**Kick-off: palm-sized camera quadcopter for indoor play**

We supply flying toys to a large retail chain. It wants a small quadcopter that a beginner can fly in a living room and film with. The chain reopens its supply terms every year, so special parts must stay few and assembly short. Plan for 300,000 aircraft a year.

What it must do:

- Fly for 3 minutes on a charge while it records.
- Record 0.3 MP video to a microSD card. The user changes the card without opening the body.
- Weigh no more than 17 g ready to fly, with card and battery.
- Pack with its propellers on in a tray bay 70 mm square and 25 mm deep, and lift out by hand.
- Survive falls from 2 m onto a hard floor.
- Let the user change a broken propeller with fingers alone.
- Show front from rear in a dim room.

What it must work with:

- Our existing 2.4 GHz handset, at up to 15 m indoors.
- The USB charging lead already in the kit. It gives 4.2 V and 0.24 A for one 3.7 V lithium cell, and ends in a two-pin JST SH plug with 1 mm pitch.

Safety:

- The motors must not be able to run while the battery charges.
- The battery must be out of reach without a tool.

It is used indoors and dry, so there is no need to seal it. The handset and the charging lead are outside this project. Layout, materials, processes and suppliers are open. Please come back with a complete design and a plain statement of which points are met on paper and which need testing.

# The design

**Sixteen grams in the air**

Mass decides nearly everything, so I start with lift. The tray allows 70 mm across the discs. With a small gap between neighbours, no propeller can exceed about 34 mm. A gearbox pays when it turns a large, slow propeller, and there is no room for one, so I drive each propeller directly and save the gears and second shafts.

I take 30 mm propellers on a 45 mm diagonal. Neighbouring shafts are then 31.8 mm apart, the discs clear each other by 1.8 mm, and the swept width is 61.8 mm. That leaves 8 mm in the tray, 4 mm on each side, of which the guard takes 2.2 mm.

The motor is a bought coreless type, 6 mm by 10 mm, with a 0.8 mm shaft. It turns 75,000 rpm unloaded at 3.7 V and has 1.8 ohm. At 0.6 A the speed falls to 75,000 × (3.7 − 0.6 × 1.8) / 3.7 = 53,000 rpm, and I count on 52,000 with the full 3.7 V at the motor. I estimate 4 g of thrust per rotor at 47,000 rpm, still to be tested with the guard's spokes in the stream. At the 17 g limit hover would need 48,400 rpm. At 16 g it needs 47,000 rpm, so I design to 16 g. Four motors take 4.8 g of that, the cell 3.2 g, and the camera with its card 1.1 g. Shells, board, propellers, screws and small parts share the other 6.9 g.

The cell is a 17 × 17 × 6 mm pouch of 120 mAh. Its 25C rating gives 3 A, against 2.6 A at full throttle. Motor current in hover is about 0.6 × (47 / 52)² = 0.49 A, so hover takes about 2.1 A with recorder and logic. That empties the cell in 0.12 × 60 / 2.1 = 3.4 minutes. If the supply held 3.7 V, part throttle would draw only about 1.8 A.

**A board that is also the frame**

One way is a moulded frame with a small control board in the middle and wires out along the arms. The other is to make the board itself X-shaped, with a ring round each motor, and clamp it between two shells. The second needs no separate frame, and the tracks carry motor current along the arms. I choose it, in 0.8 mm FR4 with four layers.

The board can't take a crash alone. A 2 m fall stopped in 20 mm is 100 g, or 16 N on one arm tip, and a hard floor stops it shorter. The lever from the motor axis to the screw hole is 8 mm, and the section beside the hole is about 3.6 mm wide: 16 × 8 / (3.6 × 0.8² / 6) is about 330 MPa, close to what the laminate bears. So the shells must share the load. They make the arm nearly 10 mm deep there, with the board between them.

At 300,000 a year both shells are injection moulded in ABS, which is tough, though not yet shown to bear the falls. Most walls are 0.95 mm, and the cage round the cell has 0.9 mm, the least I allow for filling. The upper shell needs one slide, for the card slot. The lower shell needs none: its clips and windows are formed where steel meets steel on faces that lean 3 degrees. It fills from the middle of the belly, so all four arms fill alike, and the sprue is trimmed flush, so that the cage stays closed.

**Holding a motor in a thin wall**

Each can passes through its ring with 0.15 mm to spare a side. Above, it meets a shoulder in the upper shell's tower; below, its end cap stands on ledges in two prongs, which are also the feet. End play is 0.1 mm. Gripping the can all round would load the whole of a 0.95 mm wall for good. Instead, four ribs in the tower and four in the lower sleeve guide it at 6.0 mm, and only their last 0.3 mm closes to 5.85 mm and crushes. Stall torque is 0.9 mN·m. Even 1 N on each of the four tower ribs, with friction of 0.2, holds 4 × 0.2 × 3 mm = 2.4 mN·m. Whether warm, creeping ribs keep the 0.4 N each that a stall needs is to be tested.

The propellers are moulded in PA6, which flows into thin blades and bends in a crash. Two turn each way, in diagonal pairs, so their torques cancel. Three flats in the bore guide the shaft, and only the deepest 1.1 mm grips, 0.04 mm under size, so that fingers can change one.

The blade tips pass a beginner's hands and eyes at about 80 m/s, so the upper shell carries a guard round the outside of the discs. It is a band 2.4 mm high and 1 mm thick, 1.2 mm clear of the tips, and weighs about 0.9 g with its spokes. Two spokes from each tower run out under the blades. Their roots reach down the tower to the board, on either side of the clip, so the guard needs no slide.

**Camera above, cell below**

Side by side, recorder and cell would take about 30 mm and reach further under the discs. Stacked, they fit a body about 20 mm across. The cell lies in a belly cage 1 mm clear of the floor. A foam pad and cushion, 2.5 mm thick together, are squeezed into the 2.05 mm between cell and board, so the cell can't rattle but can still swell.

The recorder is a bought module. It sits above the board on three foam pads, with a PET film under its steel card socket. Four ribs in the canopy hold it down; two of them centre it across, and two back it up when the card is pushed. The latched card stands about 1.3 mm proud of the hollow flank at its middle. A push of 0.8 mm frees it, and the ejector moves it 3.2 mm out. The shells meet on the lens axis, crush ribs grip the lens block, and two lugs behind it take a knock on the nose.

The aerial is a 31 mm wire, a quarter wave at 2.4 GHz, folded under the canopy. LEDs at the arm tips, blue ahead and red behind, show through windows under the clips' bars.

The charging socket's return runs through the slide switch, so the cell charges only with the switch off. The switch is rated for 0.3 A, enough for the charger but not for flight, so it turns on a MOSFET that feeds motors, recorder and logic.

**Closing it up**

Clips alone would open without a tool. Screws alone, at 14.5 mm from the centre, would leave the motors 8 mm further out unheld. I use both. Four clips spring out about 0.2 mm over lips on the towers, and their bars then bear on a 30 degree slope that draws the shells together. Four 1.4 × 5 mm screws go up through the board and 3.25 mm into the upper bosses.

Switch and socket are soldered to the board first. Pads, film, recorder and aerial follow, then the upper shell. Turned on its back, with a bored post under each tower to spare the guard, that shell is the fixture for the rest: motors in, leads soldered and folded, pad, cushion and cell in, lower shell on, screws. Propellers and card come last, with the aircraft upright. The motor leads rise inside a duct in each cup. The cell's leads have slack loops, so they are soldered with the cell laid aside. To reach cell or motors later, take out four screws and release the clips.

**Against the brief**

- Tray: size met, 66.2 × 66.2 × 22.4 mm with guard and propellers on. That leaves 1.9 mm on each side, so lifting the aircraft out by hand is to be tested.
- Mass: 16 g by the budget against 17 g, but the 6.9 g for shells, board and small parts is not yet summed from the model; whether the new motors and cell and the guard's bars and stronger band stay within the 1 g left is to be weighed.
- Three minutes while recording: not met yet, and the weakest point. Cell and MOSFET have about 0.3 ohm. At 2 A a cell at 3.7 V leaves 3.1 V for the motors, which gives 45,000 to 46,000 rpm against 47,000 for hover. So the aircraft climbs and steers only on a fresh charge, and sinks well before the cell is empty. It needs faster-wound motors of the same size, since the guard takes the room for larger propellers, and a cell of lower resistance and higher lasting current; both are to be worked out at 16 g, then flown.
- Video, and card change with the body closed: video met by the module's 0.3 MP. The ejected card stands about 4.5 mm proud; whether fingers can grip it under the guard is to be tried. The guard passes about 23 degrees above the lens axis; whether it shows at the top of the picture is to be tested.
- Falls from 2 m: to be tested, above all on the guard, whose thin band takes many of the first knocks. Taken as a straight beam between spokes 30 mm apart, it sees 16 × 30 / 8 / (2.4 × 1² / 6) = 150 MPa, about twice what ABS bears; its curve helps, but a thicker band or more spokes must be worked out. The guard shields the tips from the side only: from above and below, fingers can still reach the blades. Bars over and under the discs must close that, yet let a propeller be changed by hand, once their mass and drag are known.
- Propeller change by hand: to be tested, since 0.04 mm of grip depends on moulding tolerance and the guard leaves fingers less room.
- Front from rear: met by the two colours on a fresh charge. The blue pair needs about 3 V, and at 2 A gets less once the cell is under 3.6 V. So it needs a boosted supply, and its brightness late in the charge is to be tested.
- Handset at 15 m: to be tested with the aerial folded, once the buyer has given the handset's radio protocol.
- Charging lead, and no motors while charging: met with a cell rated for charging at 2C. The lead's 0.24 A is twice the usual 1C for 120 mAh, so the order names that rating.
- Cell behind a tool: met against fingers by the screws and the closed cage, not yet against a pin. Air slots 2.6 mm wide would keep fingers out but not a pin, which could set the pouch on fire. Without them, the cell's warmth is to be tested. A gap of about 0.8 mm at each end of the switch still lets a pin in over the cage's rim; a rib on the floor of the switch's bay must close each.
- Few parts, short assembly: not costed; price, assembly time and moulds for 300,000 a year are to be worked out. There are nine kinds of specially made part. Thirteen leads and the aerial are soldered by hand; the leads are the price of bought motors, cell and camera.

Two more weak spots. With all four rotors held, the current is 3.7 / (0.3 + 1.8 / 4) = 4.9 A. The cell's protection cuts at 6 A, so it won't trip: left alone, the cell would run past its lasting 3 A and the motors would heat until the throttle is closed. So the board has a 0.02 ohm current shunt for each motor, and the controller cuts one that stays held; limit and delay are to be tested. And two of the three recorder pads reach past the film's edge, so the canopy ribs do most of the holding there. Those pads must move 1.1 and 1.9 mm inward, clear of the board's parts.

Not yet in the model below, and needed before release: the two ribs beside the switch, the guard's bars and stronger band, the moved pads, the blue LEDs' supply, the controller's firmware, faster-wound motors, and the cell's lower resistance and higher lasting current.

design.py (build123d, millimetres) builds the pieces and their assembly, and ends with product, the parts list, where each made piece names the folder of its shop programs. Its other words: bodies: what moves as one, the first standing still; joins: how the copies of a body hold; joints: a tree, each at 0 in the pose drawn; holds_by: the pair that keeps a setting, or hand, or load; flexible: thin and springy; stops: copies that meet at the end of a range; followers: pushed along until they touch; cables: drawn only; order: each copy with the way it comes from, and how far; show: about six seconds of the product at work; comes_out: pulls right out; yearly: how many are made in a year; spec: the ratings, loads, sizes and flows of such a product; drives: what moves each axis; balances: it walks, flies, swims or balances. Part 1 of 2:

FILE: design.py
"""Nano camera quadcopter: an X-shaped flight control board carries four coreless motors between two moulded shells."""
import math
from functools import cache

from build123d import *


# Airframe. The nose points to -y; each pod is drawn with x outward along its arm.
DIAGONAL = 45
ARM = DIAGONAL / 2
BOARD_Z = 10
BOARD_T = 0.8
BOARD_TOP = BOARD_Z + BOARD_T
WALL = 0.95  # ABS fills no wall under 0.9
DRAFT = 2
SHUT_OFF = 3  # lean of the faces on which steel shuts on steel
WAIST = 9.3  # from the middle to each hollow flank
FLANK_R = 14
POD_R = 4.25
RING_R = 4.45  # the board's rings stand a little proud of the pods
POD_BLEND = 1  # where an arm runs into its pod
PANEL_WAIST = 10  # raised panels on the nose and both sides
PANEL_R = 15
PANEL_ANGLE = 29  # half the arc of a panel
PANEL_FACING = (-90, 0, 180)
TAIL_W, TAIL_Y, TAIL_CORNER, TAIL_H = 10.8, 11.7, 1.6, 1  # the tail carries the switch behind the cell
LEAD_IN = 0.4
RIB_LAND, RIB_RAMP, RIB_DRAFT = 0.15, 0.8, 0.5  # crush ribs

# Upper shell
CROWN = [(0, 18.7), (4, 18.4), (8, 17.6), (12, 16.8), (16, 16.3), (21, 16.2)]  # radius, height
SHOULDER_Z, SHOULDER_R, SHOULDER_ANGLE = 13, 5, 58
CROWN_BLEND = 1.5
PANEL_TOP, PANEL_ARCH, PANEL_BLEND, PANEL_END_BLEND = 16.6, 30, 2, 0.6
TOWER_TOP = 17.8
BARREL = [(4.15, 13), (3.55, 15.3)]  # radius, height
COLLAR_BLEND, NECK_BLEND, TOWER_HOLE = 0.8, 1.2, 4
LIP_R, LIP_W, LIP_H, LIP_SLOPE = 4.75, 3, 0.7, 30  # catch for the corner clip, whose bar bears on the slope and draws the pod shut
GUARD_R, GUARD_W, GUARD_Z, GUARD_TOP = 16.2, 1, 19.1, 21.5  # a band round the outside of the discs
GUARD_TIE = 20.9  # from the middle to where neighbouring bands join, a full wall thick
SPOKE_W, SPOKE_ANGLES = 1.2, (65, -65)  # clear of the clip and its lip
SPOKE = [(3, BOARD_Z), (POD_R, BOARD_Z), (POD_R + 0.15, 12.8), (6.2, 14.9), (12.5, 16.9), (17.1, 18.6), (17.1, 20.3), (12.5, 18.3), (3, 16.8)]  # radius, height; the root fills the room over the tower's belly, so that no slide is needed

# Lower shell
KEEL_Z, KEEL_BLEND = 6.6, 1.2  # underside of the arms
CUP = [(4.22, 8.2), (4.17, 6.4)]  # radius, height; full enough to step in to the sleeve
SLEEVE_R = 4.05  # a full wall round the can
SLEEVE_Z, SLEEVE_END_R, SLEEVE_STEP = 4.7, 3.65, 0.12
FOOT_R, PRONG_W, PRONG_GAP = 3.25, 2.7, 4.7
DUCT_L, DUCT_W, DUCT_Z, DUCT_CORNER, DUCT_FLARE = 4.95, 4.4, 5, 1.6, 6  # bulge that takes the motor leads up to the board
CLIP_IN, CLIP_W, CLIP_TOP = 4.55, 6.2, 12.8
CLIP_OUT = CLIP_IN + WALL  # a full wall
CLIP_WINDOW_W, CLIP_BAR_Z, CLIP_KNEE_Z, CLIP_ROOT_Z = 3.9, 11.6, 8.3, 6.6
CLIP_SLOT_Z, CLIP_SLOT_ANGLE = 7.5, 50  # the cup is slotted behind each post, so that the post springs from its root
LED_WINDOW_W, LED_WINDOW_H = 2.1, 1
CAGE_W, CAGE_Z, CAGE_CORNER, CAGE_EDGE, CAGE_DRAFT = 19.4, 1, 2, 0.6, 0.6
CAGE_L, CAGE_WALL = CAGE_W, 0.9
CAGE_FLOOR = CAGE_Z + CAGE_WALL  # closed, so that no pin comes through it; the sprue is trimmed flush. The gaps beside the switch are still to be closed

# Nose
LENS_Z = 10.3  # the shells meet here between the ends of the board
NOSE_TAB_W = 9.8
NOSE_W, NOSE_Y, NOSE_CORNER, CHIN_CORNER, NOSE_BLEND = 7.2, -11.2, 0.6, 1.1, 0.4
HOOD_D, HOOD_LIP_D, HOOD_BORE, HOOD_Y = 6.7, 5.9, 4.8, -13.5
SEAM = 0.03  # a side, between the halves of the nose

# Shell screws, from below at the arm roots
SCREW_R, SCREW_D, SCREW_L, SCREW_HEAD, SCREW_HEAD_H = 14.5, 1.4, 5, 2.7, 1.15
SCREW_SEAT = BOARD_Z - WALL
PILOT_D, PILOT_LEAD, CLEAR_D, COUNTERBORE_D, BOSS_D, WELL_D, RIB = 1.1, 0.2, 1.6, 2.9, 3, 4.9, 1.1

# Coreless motor 6 x 10
MOTOR_D, MOTOR_Z, SHAFT_D, SHAFT_TOP = 6, 4.3, 0.8, 21
MOTOR_L, SPIGOT_D, SPIGOT_H = 10, 2.4, 1.8  # the can ends under the tower's collar
MOTOR_TOP = MOTOR_Z + MOTOR_L
CAP_H, CAN_CORNER = 0.6, 0.4
CAN_T, TUBE_D, BUSH_D, BUSH_L, MAGNET_D, MAGNET_Z, AIR_GAP = 0.25, 2, 1.5, 1.2, 4.2, 3, 0.15
MOTOR_PLAY, MOTOR_END_PLAY = 0.1, 0.1  # a side in tower and sleeve, and under the tower's shoulder
GRIP_D, GRIP_ANGLES = MOTOR_D - 0.15, (55, 125, -55, -125)  # four crush ribs in the tower and four in the sleeve set the can upright and take its torque
GRIP_L, GRIP_LAND = 0.3, 0.05  # the ribs guide the can and grip it only with a short, pointed end, which gives way before the thin wall does
RING_BORE = MOTOR_D + 0.3  # the routed ring clears the can

# Propeller
PROP_D, HUB_D, HUB_Z, HUB_H, HUB_DOME, BLADE_Z = 30, 3, 18.1, 4.3, 1.3, 2.5
GATE_MARK = 1  # flat on the dome, where the sprue is cut off
PROP_BORE, PROP_GRIP, PROP_GRIP_L = SHAFT_D + 0.1, SHAFT_D - 0.04, 1.1  # three flats guide the shaft, and grip it only at their far end, so that fingers can change a propeller
BLADE = [(0.8, 2.1, 25, 0.7), (2.5, 2.6, 24, 0.7), (4.5, 3.4, 22, 0.65), (6.5, 3.9, 20, 0.6), (8.5, 4.1, 18, 0.55), (10.5, 3.9, 17, 0.5), (12.3, 3.4, 16, 0.48), (13.7, 2.6, 15, 0.45),
         (14.6, 1.6, 14, 0.4), (PROP_D / 2, 0.6, 14, 0.3)]  # radius, chord, pitch angle, and the least thickness that fills
CAMBER, TAPER, TRAILING_EDGE = 0.045, 0.4, 0.22  # the first two as shares of the chord

# Camera and recorder
LENS_BLOCK, LENS_BLOCK_L, LENS_BLOCK_Y = 5, 1.3, -10.25
LENS_BACK = LENS_BLOCK_Y + LENS_BLOCK_L
LENS_PLAY, LENS_CRUSH = 0.1, 0.05  # a side: the seat's walls clear the block, and its ribs grip it
LENS_D, LENS_Y, PUPIL_D, FLEX_W, FLEX_T = 4.6, -12.5, 1, 2.5, 0.15
RECORDER_GAP, FILM_T = 1.4, 0.1
SOCKET_Z, SOCKET_H, SOCKET_WALL, SOCKET_MOUTH, SOCKET_FLARE = BOARD_TOP + RECORDER_GAP, 1.3, 0.2, 1, 0.5
RECORDER_Z, RECORDER_T, RECORDER_X, RECORDER_L, RECORDER_W = SOCKET_Z + SOCKET_H, 0.6, -4.9, 12.6, 13
RECORDER_END, RECORDER_TOP = RECORDER_X + RECORDER_L, RECORDER_Z + RECORDER_T
CARD_L, CARD_W, CARD_T, CARD_RIDGE = 15, 11, 0.75, 1  # microSD
CARD_STEP, CARD_STEP_X = 1.3, 5  # microSD: with the contacts down, the step lies to the right of the leading edge
CARD_X, CARD_Z, CARD_PUSH, CARD_EJECT = -3.8, SOCKET_Z + 0.3, 0.8, 3.2  # latched; a push unlatches it, and the ejector drives it out
CARD_SLOT_W, CARD_SILL, CARD_ROOF, CARD_SLOT_FLARE = 11.4, CARD_Z - 0.05, CARD_Z + CARD_RIDGE + 0.1, 12
NEST_X, NEST_Y, NEST_Z, NEST_PLAY, NEST_LAP = 2.9, 4.2, 12.5, 0.1, 1
STATUS_HOLE = (-4, 6)
RECORDER_PAD, RECORDER_PAD_T, RECORDER_PADS, PAD_CORNER = (3, 3), 1.5, [(6, 0), (-4.4, -4.6), (-5.2, 4.4)], 0.5
FILM = (RECORDER_L - 0.2, RECORDER_W - 0.2)

# Supply. The cell lies on the cage's floor; pad and cushion press it down, and leave it 0.7 to swell under the board's parts.
CELL_L, CELL_W, CELL_T = 17, 17, 6  # size 601717; length and width are over the tape
CELL_END, TAPE_L, TAPE_T = 1.5, 7.2, 0.05
CELL_Z = CAGE_FLOOR + TAPE_T
CELL_TOP = CELL_Z + CELL_T
CUSHION, CUSHION_T = (CELL_L - CELL_END, CELL_W - 0.6), 0.5
CELL_PAD, CELL_PAD_AT, CELL_PAD_T = (4, 6), (-1, -2), 2
CHARGE_W, CHARGE_L, CHARGE_H, CHARGE_X = 4, 4.25, 2.9, -9.45  # JST SH, two ways
SWITCH_L, SWITCH_W, SWITCH_H, SWITCH_Y, SWITCH_TRAVEL = 6.7, 2.6, 1.4, 9.8, 1.5  # PCM12; its pegs and solder tabs are left off

# Where the wires meet the frame board
MOTOR_PAD_R, MOTOR_PAD_PITCH = 18.5, 1.5
CELL_LEADS = [(8.2, -1.5), (8.2, 1.5)]
RECORDER_LEADS = [(4.9, 8.2), (6.1, 8.2), (7.3, 8.2)]
AERIAL_AT, AERIAL_L, AERIAL_D, AERIAL_Z = (-3, 7.6), 31, 0.5, 15.6
AERIAL_RUN, AERIAL_FOLD, AERIAL_BEND = 12.5, 5.4, 2

# Rotors: name, direction of the arm, hand (1 anticlockwise from above), angle of the blades
ROTORS = [("front left rotor", -45, -1, -4), ("front right rotor", -135, 1, 28), ("rear right rotor", 135, -1, -48), ("rear left rotor", 45, 1, 7)]

UP = (Align.CENTER, Align.CENTER, Align.MIN)
DOWN = (Align.CENTER, Align.CENTER, Align.MAX)
OVER = 1  # run-out of the bodies past the parting


def lean(height, angle=DRAFT):
    return height * math.tan(math.radians(angle))


def polar(r, angle):
    return r * math.cos(math.radians(angle)), r * math.sin(math.radians(angle))


def pods(r=ARM):
    return PolarLocations(r, 4, 45)


def facing(*angles):
    return Locations(*[Rot(0, 0, a) for a in angles])


def tapered(x0, x1, y0, y1, z0, z1, draft=DRAFT, corner=0):
    """A block that has its size at z0 and narrows toward z1."""
    with BuildPart() as block:
        for z, less in ((z0, 0), (z1, lean(abs(z1 - z0), draft))):
            with BuildSketch(Plane.XY.offset(z)):
                with Locations(((x0 + x1) / 2, (y0 + y1) / 2)):
                    if corner:
                        RectangleRounded(x1 - x0 - 2 * less, y1 - y0 - 2 * less, corner - less)
                    else:
                        Rectangle(x1 - x0 - 2 * less, y1 - y0 - 2 * less)
        loft(ruled=True)
    return block.part


def pin(d, z0, z1, draft=1):
    """A round pin that is d across at z0 and narrows toward z1."""
    with BuildPart() as peg:
        with BuildSketch(Plane.XZ):
            with BuildLine():
                Polyline((0, z0), (d / 2, z0), (d / 2 - lean(abs(z1 - z0), draft), z1), (0, z1), close=True)
            make_face()
        revolve(axis=Axis.Z)
    return peg.part


def crush_rib(crest, z0, z1, land=RIB_LAND):
    """A rib along z on the +x wall of a seat. What it grips comes in at z0, up a ramp."""
    top = z0 + math.copysign(RIB_RAMP, z1 - z0)
    with BuildPart() as rib:
        for z, x in ((z0, crest + LEAD_IN), (top, crest + lean(abs(z1 - top), RIB_DRAFT)), (z1, crest)):
            with BuildSketch(Plane.XY.offset(z)):
                Polygon((x, land / 2), (x, -land / 2), (x + 0.6, -0.5), (x + 0.6, 0.5), align=None)
        loft(ruled=True)
    return rib.part


def nest_rib(edge):
    """A rib from the canopy whose face, with a lead-in, stands at the recorder's edge on +x, and whose step holds the recorder down."""
    face = edge + NEST_PLAY
    with BuildPart() as rib:
        add(tapered(edge - NEST_LAP, WAIST + 3, -RIB / 2, RIB / 2, CROWN[0][1], NEST_Z, 0.6))
        with BuildSketch(Plane.XZ):
            Polygon((0, NEST_Z), (face + LEAD_IN, NEST_Z), (face + 0.02, NEST_Z + RIB_RAMP), (face, RECORDER_TOP), (0, RECORDER_TOP), align=None)
        extrude(amount=RIB, both=True, mode=Mode.SUBTRACT)
    return rib.part


def pod_creases(body):
    """The edges along which the arms meet the pods."""
    return body.edges().filter_by(GeomType.BSPLINE).filter_by(lambda e: math.dist((abs((e @ 0.5).X), abs((e @ 0.5).Y)), polar(ARM, 45)) < RING_R)


def nose_creases(body):
    """The edges along which the lens block meets the nose panel."""
    def on_panel(p):
        return abs(p.X) < NOSE_W / 2 + 0.1 and abs(math.hypot(p.X, p.Y + PANEL_WAIST + PANEL_R) - PANEL_R - 0.05) < 0.2
    return body.edges().filter_by(lambda e: all(on_panel(e @ t) for t in (0, 0.5, 1)) and LENS_Z - OVER / 2 < e.center().Z < LENS_Z + NOSE_W / 2 + 0.1)


def canopy(wall):
    """The saddle between the towers: a turned crown with four hollow, round-shouldered flanks. With a wall, the room inside it."""
    foot, rim = BOARD_Z - OVER - wall, FLANK_R + wall
    with BuildPart() as flank:
        with BuildSketch(Plane.XZ):
            with BuildLine():
                side = Line((rim - lean(BOARD_TOP - foot + OVER), foot - OVER), (rim + lean(SHOULDER_Z - BOARD_TOP), SHOULDER_Z))
                shoulder = JernArc(side @ 1, side % 1, SHOULDER_R - wall, -SHOULDER_ANGLE + DRAFT)
                out = shoulder @ 1 + (shoulder % 1) * 4
                Polyline(shoulder @ 1, out, (0, out.Y), (0, foot - OVER), side @ 0)
            make_face()
        revolve(axis=Axis.Z)
    with BuildPart() as saddle:
        with BuildSketch(Plane.XZ):
            with BuildLine():
                top = Spline([(r, z - 1.1 * wall) for r, z in CROWN], tangents=((1, 0), (1, 0)))
                Polyline(top @ 1, (CROWN[-1][0], foot), (0, foot), top @ 0)
            make_face()
        revolve(axis=Axis.Z)
        with PolarLocations(WAIST + FLANK_R, 4):
            add(flank.part, mode=Mode.SUBTRACT)
        crown = saddle.faces().filter_by(GeomType.REVOLUTION).sort_by(SortBy.AREA)[-1]
        creases = [e for e in crown.edges() if e.geom_type == GeomType.BSPLINE and min(math.hypot(v.X, v.Y) for v in e.vertices()) > 1]
        fillet(creases, CROWN_BLEND - wall)
    return saddle.part


def panel(wall, way):
    """A raised panel on the +x flank, on the upper shell (way 1) or the lower (-1). With a wall, the room inside it."""
    rim = BOARD_TOP if way > 0 else BOARD_Z
    foot, far = rim - way * (2 * OVER + wall), rim + way * 8
    centre = PANEL_WAIST + PANEL_R
    with BuildPart() as cushion:
        with BuildSketch(Plane.YZ.offset(WAIST / 2)):
            if way > 0:
                with Locations((0, PANEL_TOP - PANEL_ARCH)):
                    Circle(PANEL_ARCH - wall)
                with Locations((0, foot)):
                    Rectangle(24, 12, align=(Align.CENTER, Align.MIN), mode=Mode.INTERSECT)
            else:
                with Locations((0, foot)):
                    Rectangle(24, foot - KEEL_Z - wall, align=(Align.CENTER, Align.MAX))
        extrude(amount=WAIST + 2)
        with Locations((centre, 0, 0)):
            add(pin(2 * (PANEL_R + wall + lean(8)), far, foot - way, DRAFT), mode=Mode.SUBTRACT)
        front = cushion.edges().filter_by(lambda e: e.geom_type != GeomType.LINE and e.center().X > WAIST - 1)
        fillet(front.sort_by(Axis.Z)[-1 if way > 0 else 0], (PANEL_BLEND if way > 0 else KEEL_BLEND + 0.2) - wall)
        for side in (1, -1):
            normal = Vector(*polar(1, side * (90 - PANEL_ANGLE)), way * lean(1, 2 * DRAFT)).normalized()
            end = Plane(Vector(centre, 0, rim) - normal * wall, z_dir=normal)
            split(bisect_by=end, keep=Keep.BOTTOM)
        if not wall:
            ends = cushion.faces().filter_by(GeomType.PLANE).filter_by(lambda f: 0.3 < f.normal_at().X < 0.9)
            fillet([e for f in ends for e in f.edges() if abs(e.center().Z - foot) > 0.1 and e.center().X > WAIST / 2 + 0.1], PANEL_END_BLEND)
        Box(30, 2 * (WAIST - 1 - wall / 2), 50, mode=Mode.INTERSECT)
    return cushion.part


def tail(wall, way):
    """The block at the tail: a cover on the upper shell (way 1), the switch's bay on the lower (-1). With a wall, the room inside it."""
    rim, end = (BOARD_TOP, BOARD_TOP + TAIL_H) if way > 0 else (BOARD_Z, KEEL_Z + wall)
    more = lean(OVER / 2) - wall
    with BuildPart() as block:
        add(tapered(-TAIL_W / 2 - more, TAIL_W / 2 + more, WAIST - 3, TAIL_Y + more, rim - way * OVER / 2, end, DRAFT, TAIL_CORNER + more))
        fillet(block.edges().group_by(Axis.Z)[-1 if way > 0 else 0], 0.7 if way > 0 else KEEL_BLEND - wall)
    return block.part


def nose(way):
    """The square lens block and the round hood: the half above (way 1) or below (-1) the lens axis."""
    block = tapered(-NOSE_W / 2, NOSE_W / 2, NOSE_Y, -WAIST + 1, LENS_Z - way * OVER, LENS_Z + way * NOSE_W / 2, 1)
    with BuildPart() as snout:
        add(block)
        fillet(snout.edges().group_by(Axis.Z)[-1 if way > 0 else 0].filter_by(Axis.Y), NOSE_CORNER if way > 0 else CHIN_CORNER)
        with BuildSketch(Plane.XY.offset(LENS_Z)):
            with BuildLine():
                lip = (HOOD_D - HOOD_LIP_D) / 2
                Polyline((HOOD_LIP_D / 2, HOOD_Y), (0, HOOD_Y), (0, NOSE_Y + 0.5), (HOOD_D / 2, NOSE_Y + 0.5), (HOOD_D / 2, HOOD_Y + 2 * lip))
                TangentArc((HOOD_D / 2, HOOD_Y + 2 * lip), (HOOD_LIP_D / 2, HOOD_Y), tangent=(0, -1))
            make_face()
        revolve(axis=Axis((0, 0, LENS_Z), (0, 1, 0)))
    return snout.part


def lens_seat(way):
    """Room for the lens block and its barrel in one shell. Ribs grip the block's sides and the barrel's crown, and in the upper shell two more press the block forward."""
    half, end = LENS_BLOCK / 2 + LENS_PLAY + 0.05, LENS_Z + way * (LENS_BLOCK / 2 + LENS_PLAY)
    front, back = LENS_BLOCK_Y - 0.05, LENS_BACK + LENS_PLAY + (0.05 if way > 0 else OVER)
    with BuildPart() as seat:
        add(tapered(-half, half, front, back, LENS_Z - way * OVER, end, 0.7))
        add(tapered(-half - LEAD_IN, half + LEAD_IN, front - LEAD_IN, back - LEAD_IN, LENS_Z - way * SEAM, LENS_Z + way * RIB_RAMP, 30))
        with BuildSketch(Plane.XZ.offset(-LENS_BLOCK_Y - 0.5)):
            with Locations((0, LENS_Z)):
                Circle(HOOD_BORE / 2)
        extrude(amount=LENS_BLOCK_Y + 2 - HOOD_Y)
        split(bisect_by=Plane((0, HOOD_Y - 0.6, LENS_Z), z_dir=(0, 1, -way * lean(1, 4))))
        with Locations((0, LENS_BLOCK_Y + LENS_BLOCK_L / 2 - 0.1)), facing(0, 180):
            add(crush_rib(LENS_BLOCK / 2 - LENS_CRUSH, LENS_Z + way * 0.2, end), mode=Mode.SUBTRACT)
        with Locations(Plane((0, 0, LENS_Z), x_dir=(0, 0, way), z_dir=(0, 1, 0))):
            add(crush_rib(LENS_D / 2 - LENS_CRUSH, LENS_Y - 0.4, front - 0.1), mode=Mode.SUBTRACT)
    return seat.part


@cache
def lens_lugs():
    """Two lugs behind the lens block, one each side of its flex: they take a knock on the nose."""
    x0, x1, foot = FLEX_W / 2 + 0.1, LENS_BLOCK / 2 + 0.05, BOARD_TOP + 0.1
    with BuildPart() as lugs:
        for side in (1, -1):
            add(tapered(*sorted((side * x0, side * x1)), LENS_BLOCK_Y, LENS_BACK + LENS_PLAY + WALL + 0.1, CROWN[0][1], foot, 0.6))
        add(tapered(-LENS_BLOCK / 2 - LEAD_IN, LENS_BLOCK / 2 + LEAD_IN, LENS_BLOCK_Y - 1, LENS_BACK + LENS_PLAY + LEAD_IN, foot, foot + RIB_RAMP + 0.2, 25), mode=Mode.SUBTRACT)
    ribs = [Location((side * (x0 + x1) / 2, 0, 0), (0, 0, 90)) * crush_rib(LENS_BACK - LENS_CRUSH, foot, LENS_Z + LENS_BLOCK / 2 + 0.2) for side in (1, -1)]
    return lugs.part, ribs


@cache
def upper_parting():
    """All that lies under the upper shell: the board's top, stepped down at the nose."""
    step = tapered(-NOSE_TAB_W / 2, NOSE_TAB_W / 2, -20, -WAIST + 0.4, BOARD_TOP, LENS_Z + SEAM, 5)
    with BuildPart() as below:
        with Locations((0, 0, BOARD_TOP)):
            Box(70, 70, 20, align=DOWN)
        add(step, mode=Mode.SUBTRACT)
    return below.part


@cache
def guard():
    """The band round the outside of the discs, on two spokes from each tower."""
    with BuildPart() as spoke:
        with BuildSketch(Plane.XZ):
            Polygon(*SPOKE, align=None)
        extrude(amount=SPOKE_W, both=True)
        add(tapered(0, ARM, -SPOKE_W / 2, SPOKE_W / 2, BOARD_Z - OVER, GUARD_TOP, 0.6), mode=Mode.INTERSECT)
    with BuildPart() as band:
        with pods():
            add(pin(2 * (GUARD_R + GUARD_W), GUARD_Z, GUARD_TOP, 0.6))
        with pods():
            add(pin(2 * (GUARD_R + lean(GUARD_TOP + OVER - GUARD_Z, 0.6)), GUARD_TOP + OVER, GUARD_Z - OVER, 0.6), mode=Mode.SUBTRACT)
        Box(ARM * math.sqrt(2), ARM * math.sqrt(2), 3 * GUARD_TOP, mode=Mode.SUBTRACT)  # no band between the discs and the body
        with facing(0, 90):
            Box(2 * GUARD_TIE, 8, 3 * GUARD_TOP, mode=Mode.SUBTRACT)
        with pods(), facing(*SPOKE_ANGLES):
            add(spoke.part)
    return band.part


@cache
def upper_skin():
    foot = BOARD_Z - OVER / 2
    with BuildPart() as tower:
        with BuildSketch(Plane.XZ) as outline:
            with BuildLine():
                ThreePointArc((POD_R, BOARD_TOP), *BARREL)
                Polyline(BARREL[-1], (BARREL[-1][0] - lean(TOWER_TOP - BARREL[-1][1], 1), TOWER_TOP), (0, TOWER_TOP), (0, BOARD_TOP), (POD_R, BOARD_TOP))
            make_face()
            fillet(outline.vertices().group_by(Axis.Y)[-1].sort_by(Axis.X)[-1], COLLAR_BLEND)
            fillet(outline.vertices().sort_by_distance(BARREL[-1])[0], NECK_BLEND)
        revolve(axis=Axis.Z)
    with BuildPart() as lip:
        add(tapered(POD_R - 1, LIP_R + 1, -LIP_W / 2, LIP_W / 2, foot, CLIP_TOP))
        crest = BOARD_TOP + LIP_H
        add(turned((0, foot), (LIP_R + lean(BOARD_TOP - foot), foot), (LIP_R - lean(LIP_H), crest), (LIP_R - 1, crest + lean(1, LIP_SLOPE)), (0, crest)), mode=Mode.INTERSECT)
    with BuildPart() as skin:
        add(canopy(0))
        split(bisect_by=Plane.XY.offset(BOARD_TOP), keep=Keep.TOP)
        with pods():
            add(tower.part)
        fillet(pod_creases(skin), POD_BLEND)
        with facing(*PANEL_FACING):
            add(panel(0, 1))
        add(tail(0, 1))
        add(nose(1))
        fillet(nose_creases(skin), NOSE_BLEND)
        with pods():
            add(lip.part)
        add(guard())
    return skin.part


@cache
def upper_room():
    """The hollow of the upper shell, less its screw bosses, lugs and ribs. Each motor is pressed up into its tower as far as the shoulder."""
    bore, foot = MOTOR_D / 2 + MOTOR_PLAY, BOARD_Z - 1.5 * OVER
    with BuildPart() as tower:
        with BuildSketch(Plane.XZ) as outline:
            with BuildLine():
                collar, shoulder = BARREL[-1][0] - WALL - 0.03, MOTOR_TOP + MOTOR_END_PLAY
                Polyline((0, foot), (POD_R - WALL + lean(BOARD_TOP - foot, 5), foot), (bore + 0.02, BARREL[0][1]), (bore, shoulder - 0.4), (bore - 0.35, shoulder), (collar, shoulder),
                         (collar - 0.04, TOWER_TOP - WALL - 0.3), (TOWER_HOLE / 2, TOWER_TOP - WALL), (TOWER_HOLE / 2 - 0.03, TOWER_TOP - 0.5), (0, TOWER_TOP - 0.5), close=True)
            make_face()
        revolve(axis=Axis.Z)
    with BuildPart() as boss:
        add(pin(BOSS_D + 2 * lean(TOWER_TOP - BOARD_TOP, 0.6), TOWER_TOP, BOARD_TOP, 0.6))
        add(tapered(-RIB / 2, RIB / 2, -4, 4, TOWER_TOP, BOARD_TOP, 0.6))
        add(pin(PILOT_D, BOARD_TOP, SCREW_SEAT + SCREW_L + 0.9, 0.6), mode=Mode.SUBTRACT)
        add(pin(PILOT_D + 2 * PILOT_LEAD, BOARD_TOP, BOARD_TOP + 2 * PILOT_LEAD, 45), mode=Mode.SUBTRACT)
    with BuildPart() as room:
        add(canopy(WALL))
        with facing(*PANEL_FACING):
            add(panel(WALL, 1))
        lugs, ribs = lens_lugs()
        add(lugs, mode=Mode.SUBTRACT)
        for side in (1, -1):
            with Locations(Location((NEST_X, 0, 0), (0, 0, side * 90))):
                add(nest_rib(RECORDER_W / 2), mode=Mode.SUBTRACT)
            with Locations(Location((0, side * NEST_Y, 0), (0, 0, 180))):  # these two back the recorder up when the card is pushed in
                add(nest_rib(-RECORDER_X), mode=Mode.SUBTRACT)
        add(lens_seat(1))
        add(ribs, mode=Mode.SUBTRACT)
        with pods():
            add(tower.part)
        with pods(), facing(*GRIP_ANGLES):
            for d, start in ((MOTOR_D, BOARD_TOP + 0.1), (GRIP_D, MOTOR_TOP - CAN_CORNER - GRIP_L - RIB_RAMP)):
                add(crush_rib(d / 2, start, MOTOR_TOP + MOTOR_END_PLAY, GRIP_LAND), mode=Mode.SUBTRACT)
        with pods(SCREW_R):
            add(boss.part, mode=Mode.SUBTRACT)
    return room.part


@cache
def charging_notch():
    return tapered(-WAIST - 4, -WAIST + 2, -CHARGE_W / 2 - 0.5, CHARGE_W / 2 + 0.5, BOARD_Z, BOARD_TOP + CHARGE_H + 0.25, 3)


@cache
def card_slot():
    """A funnel through the +x panel: its sill and roof lead the card to the socket's mouth."""
    throat = PANEL_WAIST - WALL
    with BuildPart() as funnel:
        for x in (throat - 0.3, throat + 4):
            more = lean(x - throat, CARD_SLOT_FLARE)
            with BuildSketch(Plane.YZ.offset(x)):
                with Locations((0, (CARD_SILL + CARD_ROOF) / 2)):
                    RectangleRounded(CARD_SLOT_W + more, CARD_ROOF - CARD_SILL + 2 * more, 0.3)
        loft(ruled=True)
    return funnel.part


@cache
def upper_mouths():
    """The flared mouth of each tower, and the hole for the recording light."""
    with BuildPart() as mouth:
        with BuildSketch(Plane.XZ):
            with BuildLine():
                r, z = TOWER_HOLE / 2 - 0.03, TOWER_TOP - 0.5
                Polyline((r + 0.55, TOWER_TOP + 0.05), (0, TOWER_TOP + 0.05), (0, z), (r, z))
                TangentArc((r, z), (r + 0.55, TOWER_TOP + 0.05), tangent=(0.1, 1))
            make_face()
        revolve(axis=Axis.Z)
    return [*[place * mouth.part for place in pods().locations], Pos(*STATUS_HOLE) * pin(1.1, CROWN[0][1], RECORDER_Z, 1)]


@cache
def make_upper_shell():
    with BuildPart() as shell:
        add(upper_skin())
        add(upper_parting(), mode=Mode.SUBTRACT)
        add(upper_room(), mode=Mode.SUBTRACT)
        add([charging_notch(), card_slot()], mode=Mode.SUBTRACT)
        add(upper_mouths(), mode=Mode.SUBTRACT)
    return shell.part


def keel(wall):
    """The arms and body of the lower shell. With a wall, the room inside."""
    top = BOARD_TOP + wall
    with BuildPart() as hull:
        with Locations((0, 0, KEEL_Z + wall)):
            Cylinder(CROWN[-1][0], top - KEEL_Z - wall, align=UP)
        with PolarLocations(WAIST + FLANK_R, 4):
            add(pin(2 * (FLANK_R + wall + lean(BOARD_Z)), 0, top + OVER, DRAFT), mode=Mode.SUBTRACT)
        fillet(hull.edges().group_by(Axis.Z)[0].filter_by(lambda e: e.arc_center.length > ARM), KEEL_BLEND - wall)
    return hull.part


def cage(wall):
    """The belly cage round the cell. With a wall, the room inside."""
    top = KEEL_Z + KEEL_BLEND + 0.4 + wall
    more = lean(top - KEEL_Z, CAGE_DRAFT) - wall
    block = tapered(-CAGE_W / 2 - more, CAGE_W / 2 + more, -CAGE_L / 2 - more, CAGE_L / 2 + more, top, CAGE_Z + wall, CAGE_DRAFT, CAGE_CORNER + more)
    with BuildPart() as belly:
        add(block)
        fillet(belly.edges().group_by(Axis.Z)[0], 0.3 if wall else CAGE_EDGE)
    return belly.part


@cache
def clip_window():
    """The opening of a corner clip, seen along its arm."""
    with BuildSketch(Plane.YZ) as window:
        Polygon((-CLIP_WINDOW_W / 2, CLIP_BAR_Z), (-CLIP_WINDOW_W / 2 - lean(CLIP_BAR_Z, SHUT_OFF), 0), (CLIP_WINDOW_W / 2 + lean(CLIP_BAR_Z, SHUT_OFF), 0), (CLIP_WINDOW_W / 2, CLIP_BAR_Z), align=None)
    return window.sketch


def inside_clip():
    """The cone that just fits inside a clip's bar and clears the rim of the cup."""
    return pin(2 * CLIP_IN - 0.06, CLIP_BAR_Z, KEEL_Z, SHUT_OFF + 1)


@cache
def clip():
    """A loop that rises from the cup past the board; its bar has a lead-in and catches over the tower's lip."""
    with BuildPart() as band:
        with BuildSketch(Plane.XZ) as outline:
            with BuildLine():
                root = (CUP[-1][0] - 0.15, CLIP_ROOT_Z)
                side = Line((CLIP_OUT, BOARD_Z), (CLIP_OUT - lean(BOARD_Z - CLIP_KNEE_Z, 1), CLIP_KNEE_Z))
                TangentArc(side @ 1, root, tangent=side % 1)
                Polyline(root, (POD_R - 0.4, BOARD_Z), (CLIP_IN - 0.03, BOARD_Z), (CLIP_IN, CLIP_TOP - 0.8), (CLIP_IN + LEAD_IN, CLIP_TOP), (CLIP_OUT - lean(CLIP_TOP - BOARD_Z, 0.6), CLIP_TOP), side @ 0)
            make_face()
        revolve(axis=Axis.Z)
    with BuildPart() as loop:
        with BuildSketch(Plane.YZ) as outline:
            half = [(CLIP_W / 2 - lean(BOARD_Z - KEEL_Z + 1), KEEL_Z - 1), (CLIP_W / 2, BOARD_Z), (CLIP_W / 2 - lean(CLIP_TOP - BOARD_Z), CLIP_TOP + 0.05)]
            Polygon(*half, *[(-y, z) for y, z in half[::-1]], align=None)
            fillet(outline.vertices().group_by(Axis.Y)[-1], 0.7)
        extrude(amount=CLIP_OUT + 1)
        extrude(clip_window(), amount=CLIP_OUT + 1, dir=(1, 0, 0), mode=Mode.SUBTRACT)
        add(band.part, mode=Mode.INTERSECT)
    return loop.part


@cache
def clip_slots():
    """The room behind a clip's two posts, down to where they curve into the cup."""
    face = CLIP_IN - 0.03
    with BuildPart() as groove:
        with BuildSketch(Plane.XZ):
            with BuildLine():
                side = Line((face, BOARD_Z), (face - lean(BOARD_Z - CLIP_KNEE_Z, DRAFT), CLIP_KNEE_Z))
                root = JernArc(side @ 1, side % 1, CLIP_KNEE_Z - CLIP_SLOT_Z, DRAFT - 90)
                Polyline(root @ 1, (2.5, (root @ 1).Y), (2.5, BOARD_TOP), (face - 0.5, BOARD_TOP), side @ 0)
            make_face()
        revolve(axis=Axis.Z)
        split(bisect_by=Plane.XZ, keep=Keep.BOTTOM)
        split(bisect_by=Plane((0, 0, BOARD_Z), z_dir=(*polar(1, CLIP_SLOT_ANGLE - 90), lean(1, 3))), keep=Keep.TOP)
        split(bisect_by=Plane((0, CLIP_WINDOW_W / 2, CLIP_BAR_Z), z_dir=(0, 1, lean(1, SHUT_OFF))), keep=Keep.TOP)
    return [groove.part, groove.part.mirror(Plane.XZ)]


@cache
def lower_parting():
    """All that lies over the lower shell, clips aside: the board's underside, stepped up at the nose."""
    step = tapered(-NOSE_TAB_W / 2, NOSE_TAB_W / 2, -20, -WAIST + 0.4, BOARD_Z, LENS_Z - SEAM, 5)
    with BuildPart() as above:
        with Locations((0, 0, BOARD_Z)):
            Box(70, 70, 20, align=UP)
        add(step, mode=Mode.SUBTRACT)
    return above.part


@cache
def lower_skin():
    with BuildPart() as prongs:  # what is cut from under the sleeve to leave two prongs
        add(turned((0, -OVER), (POD_R, -OVER), (POD_R, SLEEVE_Z + 0.9), (SLEEVE_END_R, SLEEVE_Z), (0, SLEEVE_Z)))
        add(tapered(-POD_R, -1, -DUCT_W / 2 + 0.7, DUCT_W / 2 - 0.7, SLEEVE_Z, DUCT_Z, 3))
        for side in (1, -1):
            more = lean(SLEEVE_Z + OVER, 1.5)
            y0, y1 = sorted((side * (PRONG_GAP / 2 - more), side * (POD_R + OVER)))
            prong = tapered(-PRONG_W / 2 - more, PRONG_W / 2 + more, y0, y1, SLEEVE_Z + OVER, 0, 1.5)
            add(prong.fillet(0.5, prong.edges().group_by(Axis.Z)[0].filter_by(Axis.Y)), mode=Mode.SUBTRACT)
    with BuildPart() as cup:
        with BuildSketch(Plane.XZ):
            with BuildLine():
                ThreePointArc((POD_R, BOARD_Z), *CUP)
                Polyline(CUP[-1], (CUP[-1][0] - 0.05, SLEEVE_Z - 0.2), (FOOT_R + 0.1, -0.5), (0, -0.5), (0, BOARD_Z), (POD_R, BOARD_Z))
            make_face()
        revolve(axis=Axis.Z)
    step = CUP[-1][1] - 0.05  # the cup steps in to the sleeve, which runs on into the prongs
    sleeve = turned((FOOT_R, -0.5), (SLEEVE_R - 0.05, SLEEVE_Z - OVER), (SLEEVE_R, step - SLEEVE_STEP), (SLEEVE_R + SLEEVE_STEP + 0.05, step), (DUCT_L, step), (DUCT_L, -0.5))
    duct = tapered(-DUCT_L, -1, -DUCT_W / 2, DUCT_W / 2, KEEL_Z + 0.7, DUCT_Z, 3, DUCT_CORNER)
    with BuildPart() as skin:
        add(keel(0))
        split(bisect_by=Plane.XY.offset(BOARD_Z), keep=Keep.BOTTOM)
        with pods():
            add(cup.part)
        fillet(pod_creases(skin), POD_BLEND)
        with pods():
            add(sleeve, mode=Mode.SUBTRACT)
            add(prongs.part, mode=Mode.SUBTRACT)
            add(duct)
        with facing(*PANEL_FACING):
            add(panel(0, -1))
        add(tail(0, -1))
        add(cage(0))
        add(nose(-1))
    return skin.part


@cache
def lower_room():
    """The hollow of the lower shell, less its screw wells and crush ribs. Each motor stands on the ledges of its two prongs."""
    bore, top, ledge = MOTOR_D / 2 + MOTOR_PLAY, BOARD_TOP + 1.5 * OVER, MOTOR_Z - CAP_H
    with BuildPart() as cup:
        with BuildSketch(Plane.XZ):
            with BuildLine():
                Polyline((0, top), (POD_R - WALL + lean(top - BOARD_Z, 5), top), (bore + 0.03, KEEL_Z + 0.4), (bore, SLEEVE_Z), (bore - 0.1, ledge), (0, ledge), close=True)
            make_face()
        revolve(axis=Axis.Z)
        add(tapered(-DUCT_L + WALL - 0.05, -2, -DUCT_W / 2 + 0.7, DUCT_W / 2 - 0.7, KEEL_Z + WALL + 0.3, SLEEVE_Z - 0.2, DUCT_FLARE, 0.7))
    with BuildPart() as room:
        add(keel(WALL))
        with facing(*PANEL_FACING):
            add(panel(WALL, -1))
        add(tail(WALL, -1))
        add(cage(CAGE_WALL))
        add(lens_seat(-1))
        with pods():
            add(cup.part)
        with pods(), facing(*GRIP_ANGLES):
            for d, start in ((MOTOR_D, KEEL_Z + WALL + 0.3), (GRIP_D, SLEEVE_Z + GRIP_L + RIB_RAMP)):
                add(crush_rib(d / 2, start, SLEEVE_Z, GRIP_LAND), mode=Mode.SUBTRACT)
        with pods(SCREW_R):
            add(pin(WELL_D, KEEL_Z, BOARD_Z), mode=Mode.SUBTRACT)
    return room.part


@cache
def lower_notches():
    """Openings in the rim: a window for each corner LED, the slots behind the clips, and the switch's at the tail."""
    led = tapered(POD_R - 1.5, POD_R + 1, -LED_WINDOW_W / 2, LED_WINDOW_W / 2, BOARD_TOP, BOARD_Z - LED_WINDOW_H, 3) & inside_clip()
    return [*[place * cut for place in pods().locations for cut in (led, *clip_slots())],
            tapered(-SWITCH_L / 2 - 0.9, SWITCH_L / 2 + 0.9, SWITCH_Y, TAIL_Y + 1, BOARD_TOP, BOARD_Z - SWITCH_H - 0.2, 3)]


@cache
def screw_holes():
    """What opens from below: the screws' counterbores and holes."""
    well = pin(COUNTERBORE_D + 2 * lean(SCREW_SEAT - KEEL_Z + OVER, 1), KEEL_Z - OVER, SCREW_SEAT) + pin(CLEAR_D + 0.05, SCREW_SEAT, BOARD_Z)
    return [place * well for place in pods(SCREW_R).locations]


@cache
def make_lower_shell():
    with BuildPart() as shell:
        add(lower_skin())
        add(lower_parting(), mode=Mode.SUBTRACT)
        add(lower_room(), mode=Mode.SUBTRACT)
        add(screw_holes(), mode=Mode.SUBTRACT)
        with pods():
            add(clip())
        add(lower_notches(), mode=Mode.SUBTRACT)
    return shell.part


def camber_line(r, chord, pitch, hand, s):
    """A point of the blade's mean line at radius r, from s = -1 at the trailing edge to 1 at the high, leading one."""
    half, rise = polar(chord / 2, pitch)
    return Vector(r, hand * half * s, BLADE_Z + rise * s + CAMBER * chord * (1 - s * s))


def blade_section(r, chord, pitch, thickness, hand):
    """A cambered aerofoil, round at the nose and tapered to the trailing edge."""
    points = []
    for k in range(24):
        side, s = polar(1, 15 * k)
        aft = max(0, 1 - (s + 1) / 2 / TAPER)
        height = (thickness - (thickness - TRAILING_EDGE) * aft ** 2) * math.sqrt(1 - abs(s) ** (5 if s > 0 else 40))
        points.append(camber_line(r, chord, pitch, hand, s) - Vector(0, 0, math.copysign(height / 2, side)))
    return Wire([Edge.make_spline(points, periodic=True, parameters=list(range(25)))])


@cache
def propeller(hand):
    blade = Solid.make_loft([blade_section(*row, hand) for row in BLADE])
    with BuildPart() as prop:
        with BuildSketch(Plane.XZ):
            with BuildLine():
                neck = HUB_H - HUB_DOME
                Polyline((GATE_MARK / 2, HUB_H), (0, HUB_H), (0, 0), (HUB_D / 2 - 0.03, 0), (HUB_D / 2, BLADE_Z - 0.7), (HUB_D / 2, neck))
                TangentArc((HUB_D / 2, neck), (GATE_MARK / 2, HUB_H), tangent=(0, 1))
            make_face()
        revolve(axis=Axis.Z)
        with facing(0, 180):
            add(blade)
        for flats, depth in ((PROP_GRIP, SHAFT_TOP - HUB_Z), (SHAFT_D, SHAFT_TOP - HUB_Z - PROP_GRIP_L)):
            with BuildSketch():
                Circle(PROP_BORE / 2)
                RegularPolygon(flats / 2, 3, major_radius=False, mode=Mode.INTERSECT)
            extrude(amount=depth, mode=Mode.SUBTRACT)
        Cone(PROP_GRIP / 2 + 0.25, PROP_GRIP / 2 - 0.05, 0.4, align=UP, mode=Mode.SUBTRACT)  # lead-in for the shaft
    return prop.part


def make_propeller_ccw():
    return propeller(1)


def make_propeller_cw():
    return propeller(-1)


@cache
def board_outline():
    """The frame board's edge follows the shells' rim, with a ring for each motor, a tab for the switch and a notch for the lens."""
    with BuildSketch() as panel_edge:
        centre = PANEL_WAIST + PANEL_R
        Polygon((centre, 0), *[(centre + x, y) for x, y in (polar(20, 180 - PANEL_ANGLE), polar(20, 180 + PANEL_ANGLE))], align=None)
        with Locations((centre, 0)):
            Circle(PANEL_R, mode=Mode.SUBTRACT)
        fillet(panel_edge.vertices().group_by(Axis.X)[-1], PANEL_END_BLEND)
    with BuildSketch() as outline:
        Circle(ARM - 1)
        with PolarLocations(WAIST + FLANK_R, 4):
            Circle(FLANK_R, mode=Mode.SUBTRACT)
        with facing(*PANEL_FACING):
            add(panel_edge.sketch)
        with pods():
            Circle(RING_R)
        fillet(outline.vertices().filter_by(lambda v: ARM - 4 < math.hypot(v.X, v.Y) < ARM - 1), POD_BLEND)
        fillet(outline.vertices().filter_by(lambda v: SCREW_R - 1 < math.hypot(v.X, v.Y) < SCREW_R), 0.6)  # at the ends of the panels
        with Locations((0, TAIL_Y)):
            RectangleRounded(TAIL_W, 6, TAIL_CORNER, align=(Align.CENTER, Align.MAX))
        fillet(outline.vertices().filter_by(lambda v: TAIL_W / 2 - 0.2 < abs(v.X) < TAIL_W / 2 + 0.1 and WAIST < v.Y < TAIL_Y - 1), 0.5)
        with pods():
            Circle(RING_BORE / 2, mode=Mode.SUBTRACT)
        with Locations((0, LENS_BACK + FLEX_T + 0.3)):
            RectangleRounded(NOSE_TAB_W + 0.3, 6, 0.5, align=(Align.CENTER, Align.MAX), mode=Mode.SUBTRACT)
    return outline.sketch


def make_frame_board():
    with BuildPart() as board:
        extrude(board_outline(), amount=BOARD_T)
        with pods(SCREW_R):
            Hole(CLEAR_D / 2)
    return board.part


def die_cut(size, thickness):
    with BuildPart() as pad:
        with BuildSketch():
            RectangleRounded(*size, PAD_CORNER)
        extrude(amount=thickness)
    return pad.part


def make_cell_pad():
    return die_cut(CELL_PAD, CELL_PAD_T)


def make_recorder_pad():
    return die_cut(RECORDER_PAD, RECORDER_PAD_T)


def make_cell_cushion():
    return die_cut(CUSHION, CUSHION_T)


def make_insulating_film():
    return die_cut(FILM, FILM_T)


def turned(*profile):
    """A closed profile of (radius, height) turned about z."""
    with BuildPart() as part:
        with BuildSketch(Plane.XZ):
            with BuildLine():
                Polyline(*profile, close=True)
            make_face()
        revolve(axis=Axis.Z)
    return part.part


def make_motor_can():
    """Drawn steel can with the tube that carries magnet and bushes; z = 0 is its rear rim."""
    r = MOTOR_D / 2
    with BuildPart() as can:
        add(turned((r, 0), (r, MOTOR_L), (SPIGOT_D / 2, MOTOR_L), (SPIGOT_D / 2, MOTOR_L + SPIGOT_H), (BUSH_D / 2, MOTOR_L + SPIGOT_H), (BUSH_D / 2, MAGNET_Z), (TUBE_D / 2, MAGNET_Z),
                   (TUBE_D / 2, MOTOR_L - CAN_T), (r - CAN_T, MOTOR_L - CAN_T), (r - CAN_T, 0)))
        fillet(can.edges().filter_by(GeomType.CIRCLE).filter_by_position(Axis.Z, MOTOR_L, MOTOR_L).sort_by(SortBy.RADIUS)[-1], CAN_CORNER)
    return can.part


def make_motor_magnet():
    with BuildPart() as magnet:
        Cylinder(MAGNET_D / 2, MOTOR_L - MAGNET_Z - 1, align=UP)
        Hole(TUBE_D / 2)
    return magnet.part


def make_motor_bush():
    with BuildPart() as bush:
        Cylinder(BUSH_D / 2, BUSH_L, align=UP)
        Hole(SHAFT_D / 2 + 0.02)
    return bush.part


def make_motor_end_cap():
    """Plastic cap with its two brushes and the thrust face for the shaft."""
    r = MOTOR_D / 2
    with BuildPart() as cap:
        add(turned((0, -CAP_H), (r - 0.15, -CAP_H), (r - 0.1, 0), (r - CAN_T, 0), (r - CAN_T, 1.4), (r - 1, 1.4), (r - 1, 0), (0, 0)))
        with GridLocations(0, 1.5, 1, 2):
            Box(3.6, 0.15, 1, align=UP)
    return cap.part


def make_motor_shaft():
    with BuildPart() as shaft:
        with Locations((0, 0, 0.04)):
            Cylinder(SHAFT_D / 2, SHAFT_TOP - MOTOR_Z - 0.04, align=UP)
        chamfer(shaft.edges().group_by(Axis.Z)[-1], 0.1)
    return shaft.part


def make_motor_winding():
    """The self-supporting bell of copper, on its commutator."""
    r = MOTOR_D / 2 - CAN_T - AIR_GAP
    return turned((SHAFT_D / 2, 0.3), (0.62, 0.3), (0.62, 1.7), (r, 1.7), (r, MOTOR_L - 0.9), (MAGNET_D / 2 + AIR_GAP, MOTOR_L - 0.9), (MAGNET_D / 2 + AIR_GAP, 2.4), (SHAFT_D / 2, 2.4))


def make_cell():
    """The pouch, with a folded seam down each side and the sealed terrace that its tabs leave; z = 0 is its underside."""
    width = CELL_W - 2 * TAPE_T
    with BuildPart() as cell:
        with Locations((-CELL_END / 2, 0, 0)):
            Box(CELL_L - CELL_END, width, CELL_T, align=UP)
        fillet(cell.edges(), 0.8)
        with Locations((-CELL_END / 2, 0, 1.3)), GridLocations(0, width, 1, 2):
            Box(CELL_L - CELL_END - 2, 0.4, 0.2, mode=Mode.SUBTRACT)
        with Locations((CELL_L / 2 - CELL_END, 0, 1.3)):
            Box(2 * (CELL_END - TAPE_T), width - 2, 0.3)
    return cell.part


def make_cell_end():
    """The protection board and the tabs, under polyimide tape."""
    with BuildPart() as end:
        with Locations(((CELL_L - TAPE_L) / 2, 0, -TAPE_T)):
            Box(TAPE_L, CELL_W, CELL_T + 2 * TAPE_T, align=UP)
        fillet(end.edges().filter_by(Axis.X) + end.faces().sort_by(Axis.X)[-1].edges(), 0.8 + TAPE_T)
        add(make_cell(), mode=Mode.SUBTRACT)
    return end.part


def make_lens_block():
    """Sensor holder and lens barrel, about the lens axis; y as in the aircraft."""
    with BuildPart() as block:
        with Locations((0, LENS_BLOCK_Y + LENS_BLOCK_L / 2, 0)):
            Box(LENS_BLOCK, LENS_BLOCK_L, LENS_BLOCK)
        with BuildSketch(Plane.XZ.offset(-LENS_BLOCK_Y)):
            Circle(LENS_D / 2)
        extrude(amount=LENS_BLOCK_Y - LENS_Y)
        chamfer(block.edges().group_by(Axis.Y)[0], 0.15)
        with Locations(Plane.XZ.offset(-LENS_Y)):
            CounterSinkHole(PUPIL_D / 2, 1.6, 1, 160)
    return block.part


def make_lens():
    with BuildPart() as lens:
        with BuildSketch(Plane.XZ.offset(-LENS_Y - 1)):
            Circle(PUPIL_D / 2)
        extrude(amount=0.8)
        fillet(lens.edges().group_by(Axis.Y)[0], 0.3)
    return lens.part


def make_camera_flex():
    """The flexible circuit from the back of the sensor over to the recorder's connector."""
    y, z = LENS_BACK + FLEX_T / 2, RECORDER_TOP + 0.4 - LENS_Z
    with BuildPart() as flex:
        with BuildSketch(Plane.YZ):
            with BuildLine() as way:
                FilletPolyline((y, -LENS_BLOCK / 2 + 0.4), (y, LENS_BLOCK / 2), (y + 1.3, z), (-RECORDER_W / 2 + 0.3, z), radius=1.2)
            trace(way.line, line_width=FLEX_T)
        extrude(amount=FLEX_W / 2, both=True)
    return flex.part


def make_recorder_board():
    """Video recorder: board, flex connector, video chip, memory, crystal and recording light; z = 0 is its underside."""
    with BuildPart() as board:
        with BuildSketch():
            with Locations((RECORDER_X + RECORDER_L / 2, 0)):
                RectangleRounded(RECORDER_L, RECORDER_W, 0.8)
        extrude(amount=RECORDER_T)
        for x, y, length, width, height in ((0, -RECORDER_W / 2 + 1.3, FLEX_W + 1, 2, 0.9), (0.2, 0.3, 6, 6, 0.85), (5.4, -1.5, 2, 3, 0.6), (5.4, 2.4, 2, 2.5, 0.6),
                                            (STATUS_HOLE[0], RECORDER_W / 2 - 0.6, 1.6, 0.8, 0.6)):
            with Locations((x, y, RECORDER_T)):
                Box(length, width, height, align=UP)
    return board.part

def make_card_socket():
    """Push-push microSD socket, reverse type, under the recorder, with a flared mouth toward +x; z = 0 is its underside."""
    width, height = CARD_W + 0.15, SOCKET_H - 2 * SOCKET_WALL
    with BuildPart() as socket:
        with Locations((RECORDER_X + RECORDER_L / 2, 0, 0)):
            Box(RECORDER_L, RECORDER_W, SOCKET_H, align=UP)
        for wall, mode in ((SOCKET_WALL, Mode.ADD), (0, Mode.SUBTRACT)):
            for x, more in ((RECORDER_END, wall), (RECORDER_END + SOCKET_MOUTH, wall + SOCKET_FLARE)):
                with BuildSketch(Plane.YZ.offset(x)), Locations((0, SOCKET_H / 2)):
                    Rectangle(width + 2 * more, height + 2 * more)
            loft(ruled=True, mode=mode)
        with Locations((CARD_X - CARD_PUSH + CARD_L / 2, 0, SOCKET_WALL)):
            Box(CARD_L, width, height, align=UP, mode=Mode.SUBTRACT)
        with Locations((CARD_X + CARD_STEP_X - 2 + (CARD_EJECT - CARD_PUSH) / 2, CARD_W / 2, SOCKET_WALL)):  # the ejector's track
            Box(1.5 + CARD_PUSH + CARD_EJECT, 1.4, height, align=UP, mode=Mode.SUBTRACT)
        with Locations((CARD_X + 2.5, -CARD_STEP / 2, SOCKET_WALL)), GridLocations(0, 1.1, 1, 8):  # eight contact springs press on the card
            Box(2, 0.5, CARD_Z - SOCKET_Z - SOCKET_WALL + 0.02, align=UP)
    return socket.part


def make_card_ejector():
    """The socket's sprung slider, which bears on the card's shoulder; its spring and heart cam are left undrawn. The origin is the card's."""
    w, x = CARD_W / 2, CARD_STEP_X
    with BuildPart() as ejector:
        with BuildSketch():
            Polygon((x - 2.75, w - CARD_STEP + 0.05), (x + 0.05, w - CARD_STEP + 0.05), (x + CARD_STEP, w), (x - 1.25, w), (x - 1.25, w + 0.65), (x - 2.75, w + 0.65), align=None)
        extrude(amount=CARD_T)
    return ejector.part


def make_card():
    """microSD, 15 x 11 x 1, contacts down and the ridge for the fingernail up; the origin is under the middle of its leading edge."""
    with BuildPart() as card:
        with BuildSketch():
            w = CARD_W / 2
            Polygon((0, -w), (CARD_L, -w), (CARD_L, w), (CARD_STEP_X + CARD_STEP, w), (CARD_STEP_X, w - CARD_STEP), (0, w - CARD_STEP), align=None)
        extrude(amount=CARD_T)
        with Locations((CARD_L - 0.7, 0, 0)):
            Box(1.4, CARD_W, CARD_RIDGE, align=UP)
        fillet(card.edges().filter_by(Axis.Z).group_by(Axis.X)[-1], 0.8)
    return card.part


def make_charging_socket():
    """JST SH side-entry header; its mouth is at x = 0 and faces -x."""
    with BuildPart() as socket:
        with Locations((CHARGE_L / 2, 0, 0)):
            Box(CHARGE_L, CHARGE_W, CHARGE_H, align=UP)
        with Locations((1.5, 0, 0.5)):
            Box(3, CHARGE_W - 0.9, CHARGE_H - 1, align=UP, mode=Mode.SUBTRACT)
        with Locations((2, 0, 1.4)), GridLocations(0, 1, 1, 2):
            Box(2.4, 0.2, 0.5, align=UP)
        with Locations((CHARGE_L + 0.3, 0, 0)), GridLocations(0, 1, 1, 2):
            Box(0.8, 0.2, 0.15, align=UP)
    return socket.part


def make_switch_body():
    """Side-operated slide switch; it hangs under z = 0, with the slot for its slider toward +y."""
    with BuildPart() as body:
        Box(SWITCH_L, SWITCH_W, SWITCH_H, align=DOWN)
        with Locations((0, 0.1, -SWITCH_H / 2)):
            Box(3 + SWITCH_TRAVEL, 1.7, 1, mode=Mode.SUBTRACT)
        with Locations((0, SWITCH_W / 2, -SWITCH_H / 2)):
            Box(1.5 + SWITCH_TRAVEL, 1.5, 1, mode=Mode.SUBTRACT)
        with Locations(*[(x, -SWITCH_W / 2 - 0.4, 0) for x in (-2.25, 0.75, 2.25)]):
            Box(0.4, 0.9, 0.15, align=DOWN)
    return body.part


def make_switch_slider():
    with BuildPart() as slider:
        with Locations((0, 0.1, -SWITCH_H / 2)):
            Box(3, 1.6, 0.92)
        with Locations((0, SWITCH_W / 2 + 0.5, -SWITCH_H / 2)):
            Box(1.3, 2, 0.8)
        chamfer(slider.edges().filter_by(Axis.Z).group_by(Axis.Y)[-1], 0.2)
    return slider.part


def make_aerial():
    """A quarter wave at 2.4 GHz, folded under the canopy; the origin is its soldered end."""
    z = AERIAL_Z - BOARD_TOP
    tail = AERIAL_L - z - AERIAL_RUN - AERIAL_FOLD + 3 * AERIAL_BEND * (2 - math.pi / 2)
    with BuildPart() as aerial:
        with BuildLine() as way:
            FilletPolyline((0, 0, 0), (0, 0, z), (0, -AERIAL_RUN, z), (AERIAL_FOLD, -AERIAL_RUN, z), (AERIAL_FOLD, tail - AERIAL_RUN, z), radius=AERIAL_BEND)
        with BuildSketch():
            Circle(AERIAL_D / 2)
        sweep(path=way.line)
    return aerial.part


def make_screw():
    """Blunt thread-forming screw for plastics, with a cross recess."""
    with BuildPart() as screw:
        add(turned((0, -SCREW_L), (PILOT_D / 2 - 0.1, -SCREW_L), (SCREW_D / 2, 0.25 - SCREW_L), (SCREW_D / 2, 0), (SCREW_HEAD / 2, 0), (SCREW_HEAD / 2, SCREW_HEAD_H), (0, SCREW_HEAD_H)))
        fillet(screw.edges().group_by(Axis.Z)[-1], 0.5)
        with Locations((0, 0, SCREW_HEAD_H)), facing(0, 90):
            Box(1.5, 0.35, 0.7, align=DOWN, mode=Mode.SUBTRACT)
    return screw.part


def on_axis(z, hand=0, spun=False):
    """The place on each motor's axis, or on those of one hand; spun: turned as the blades stand."""
    return [Location((*polar(ARM, arm), z), (0, 0, blades if spun else arm)) for _, arm, way, blades in ROTORS if hand in (0, way)]
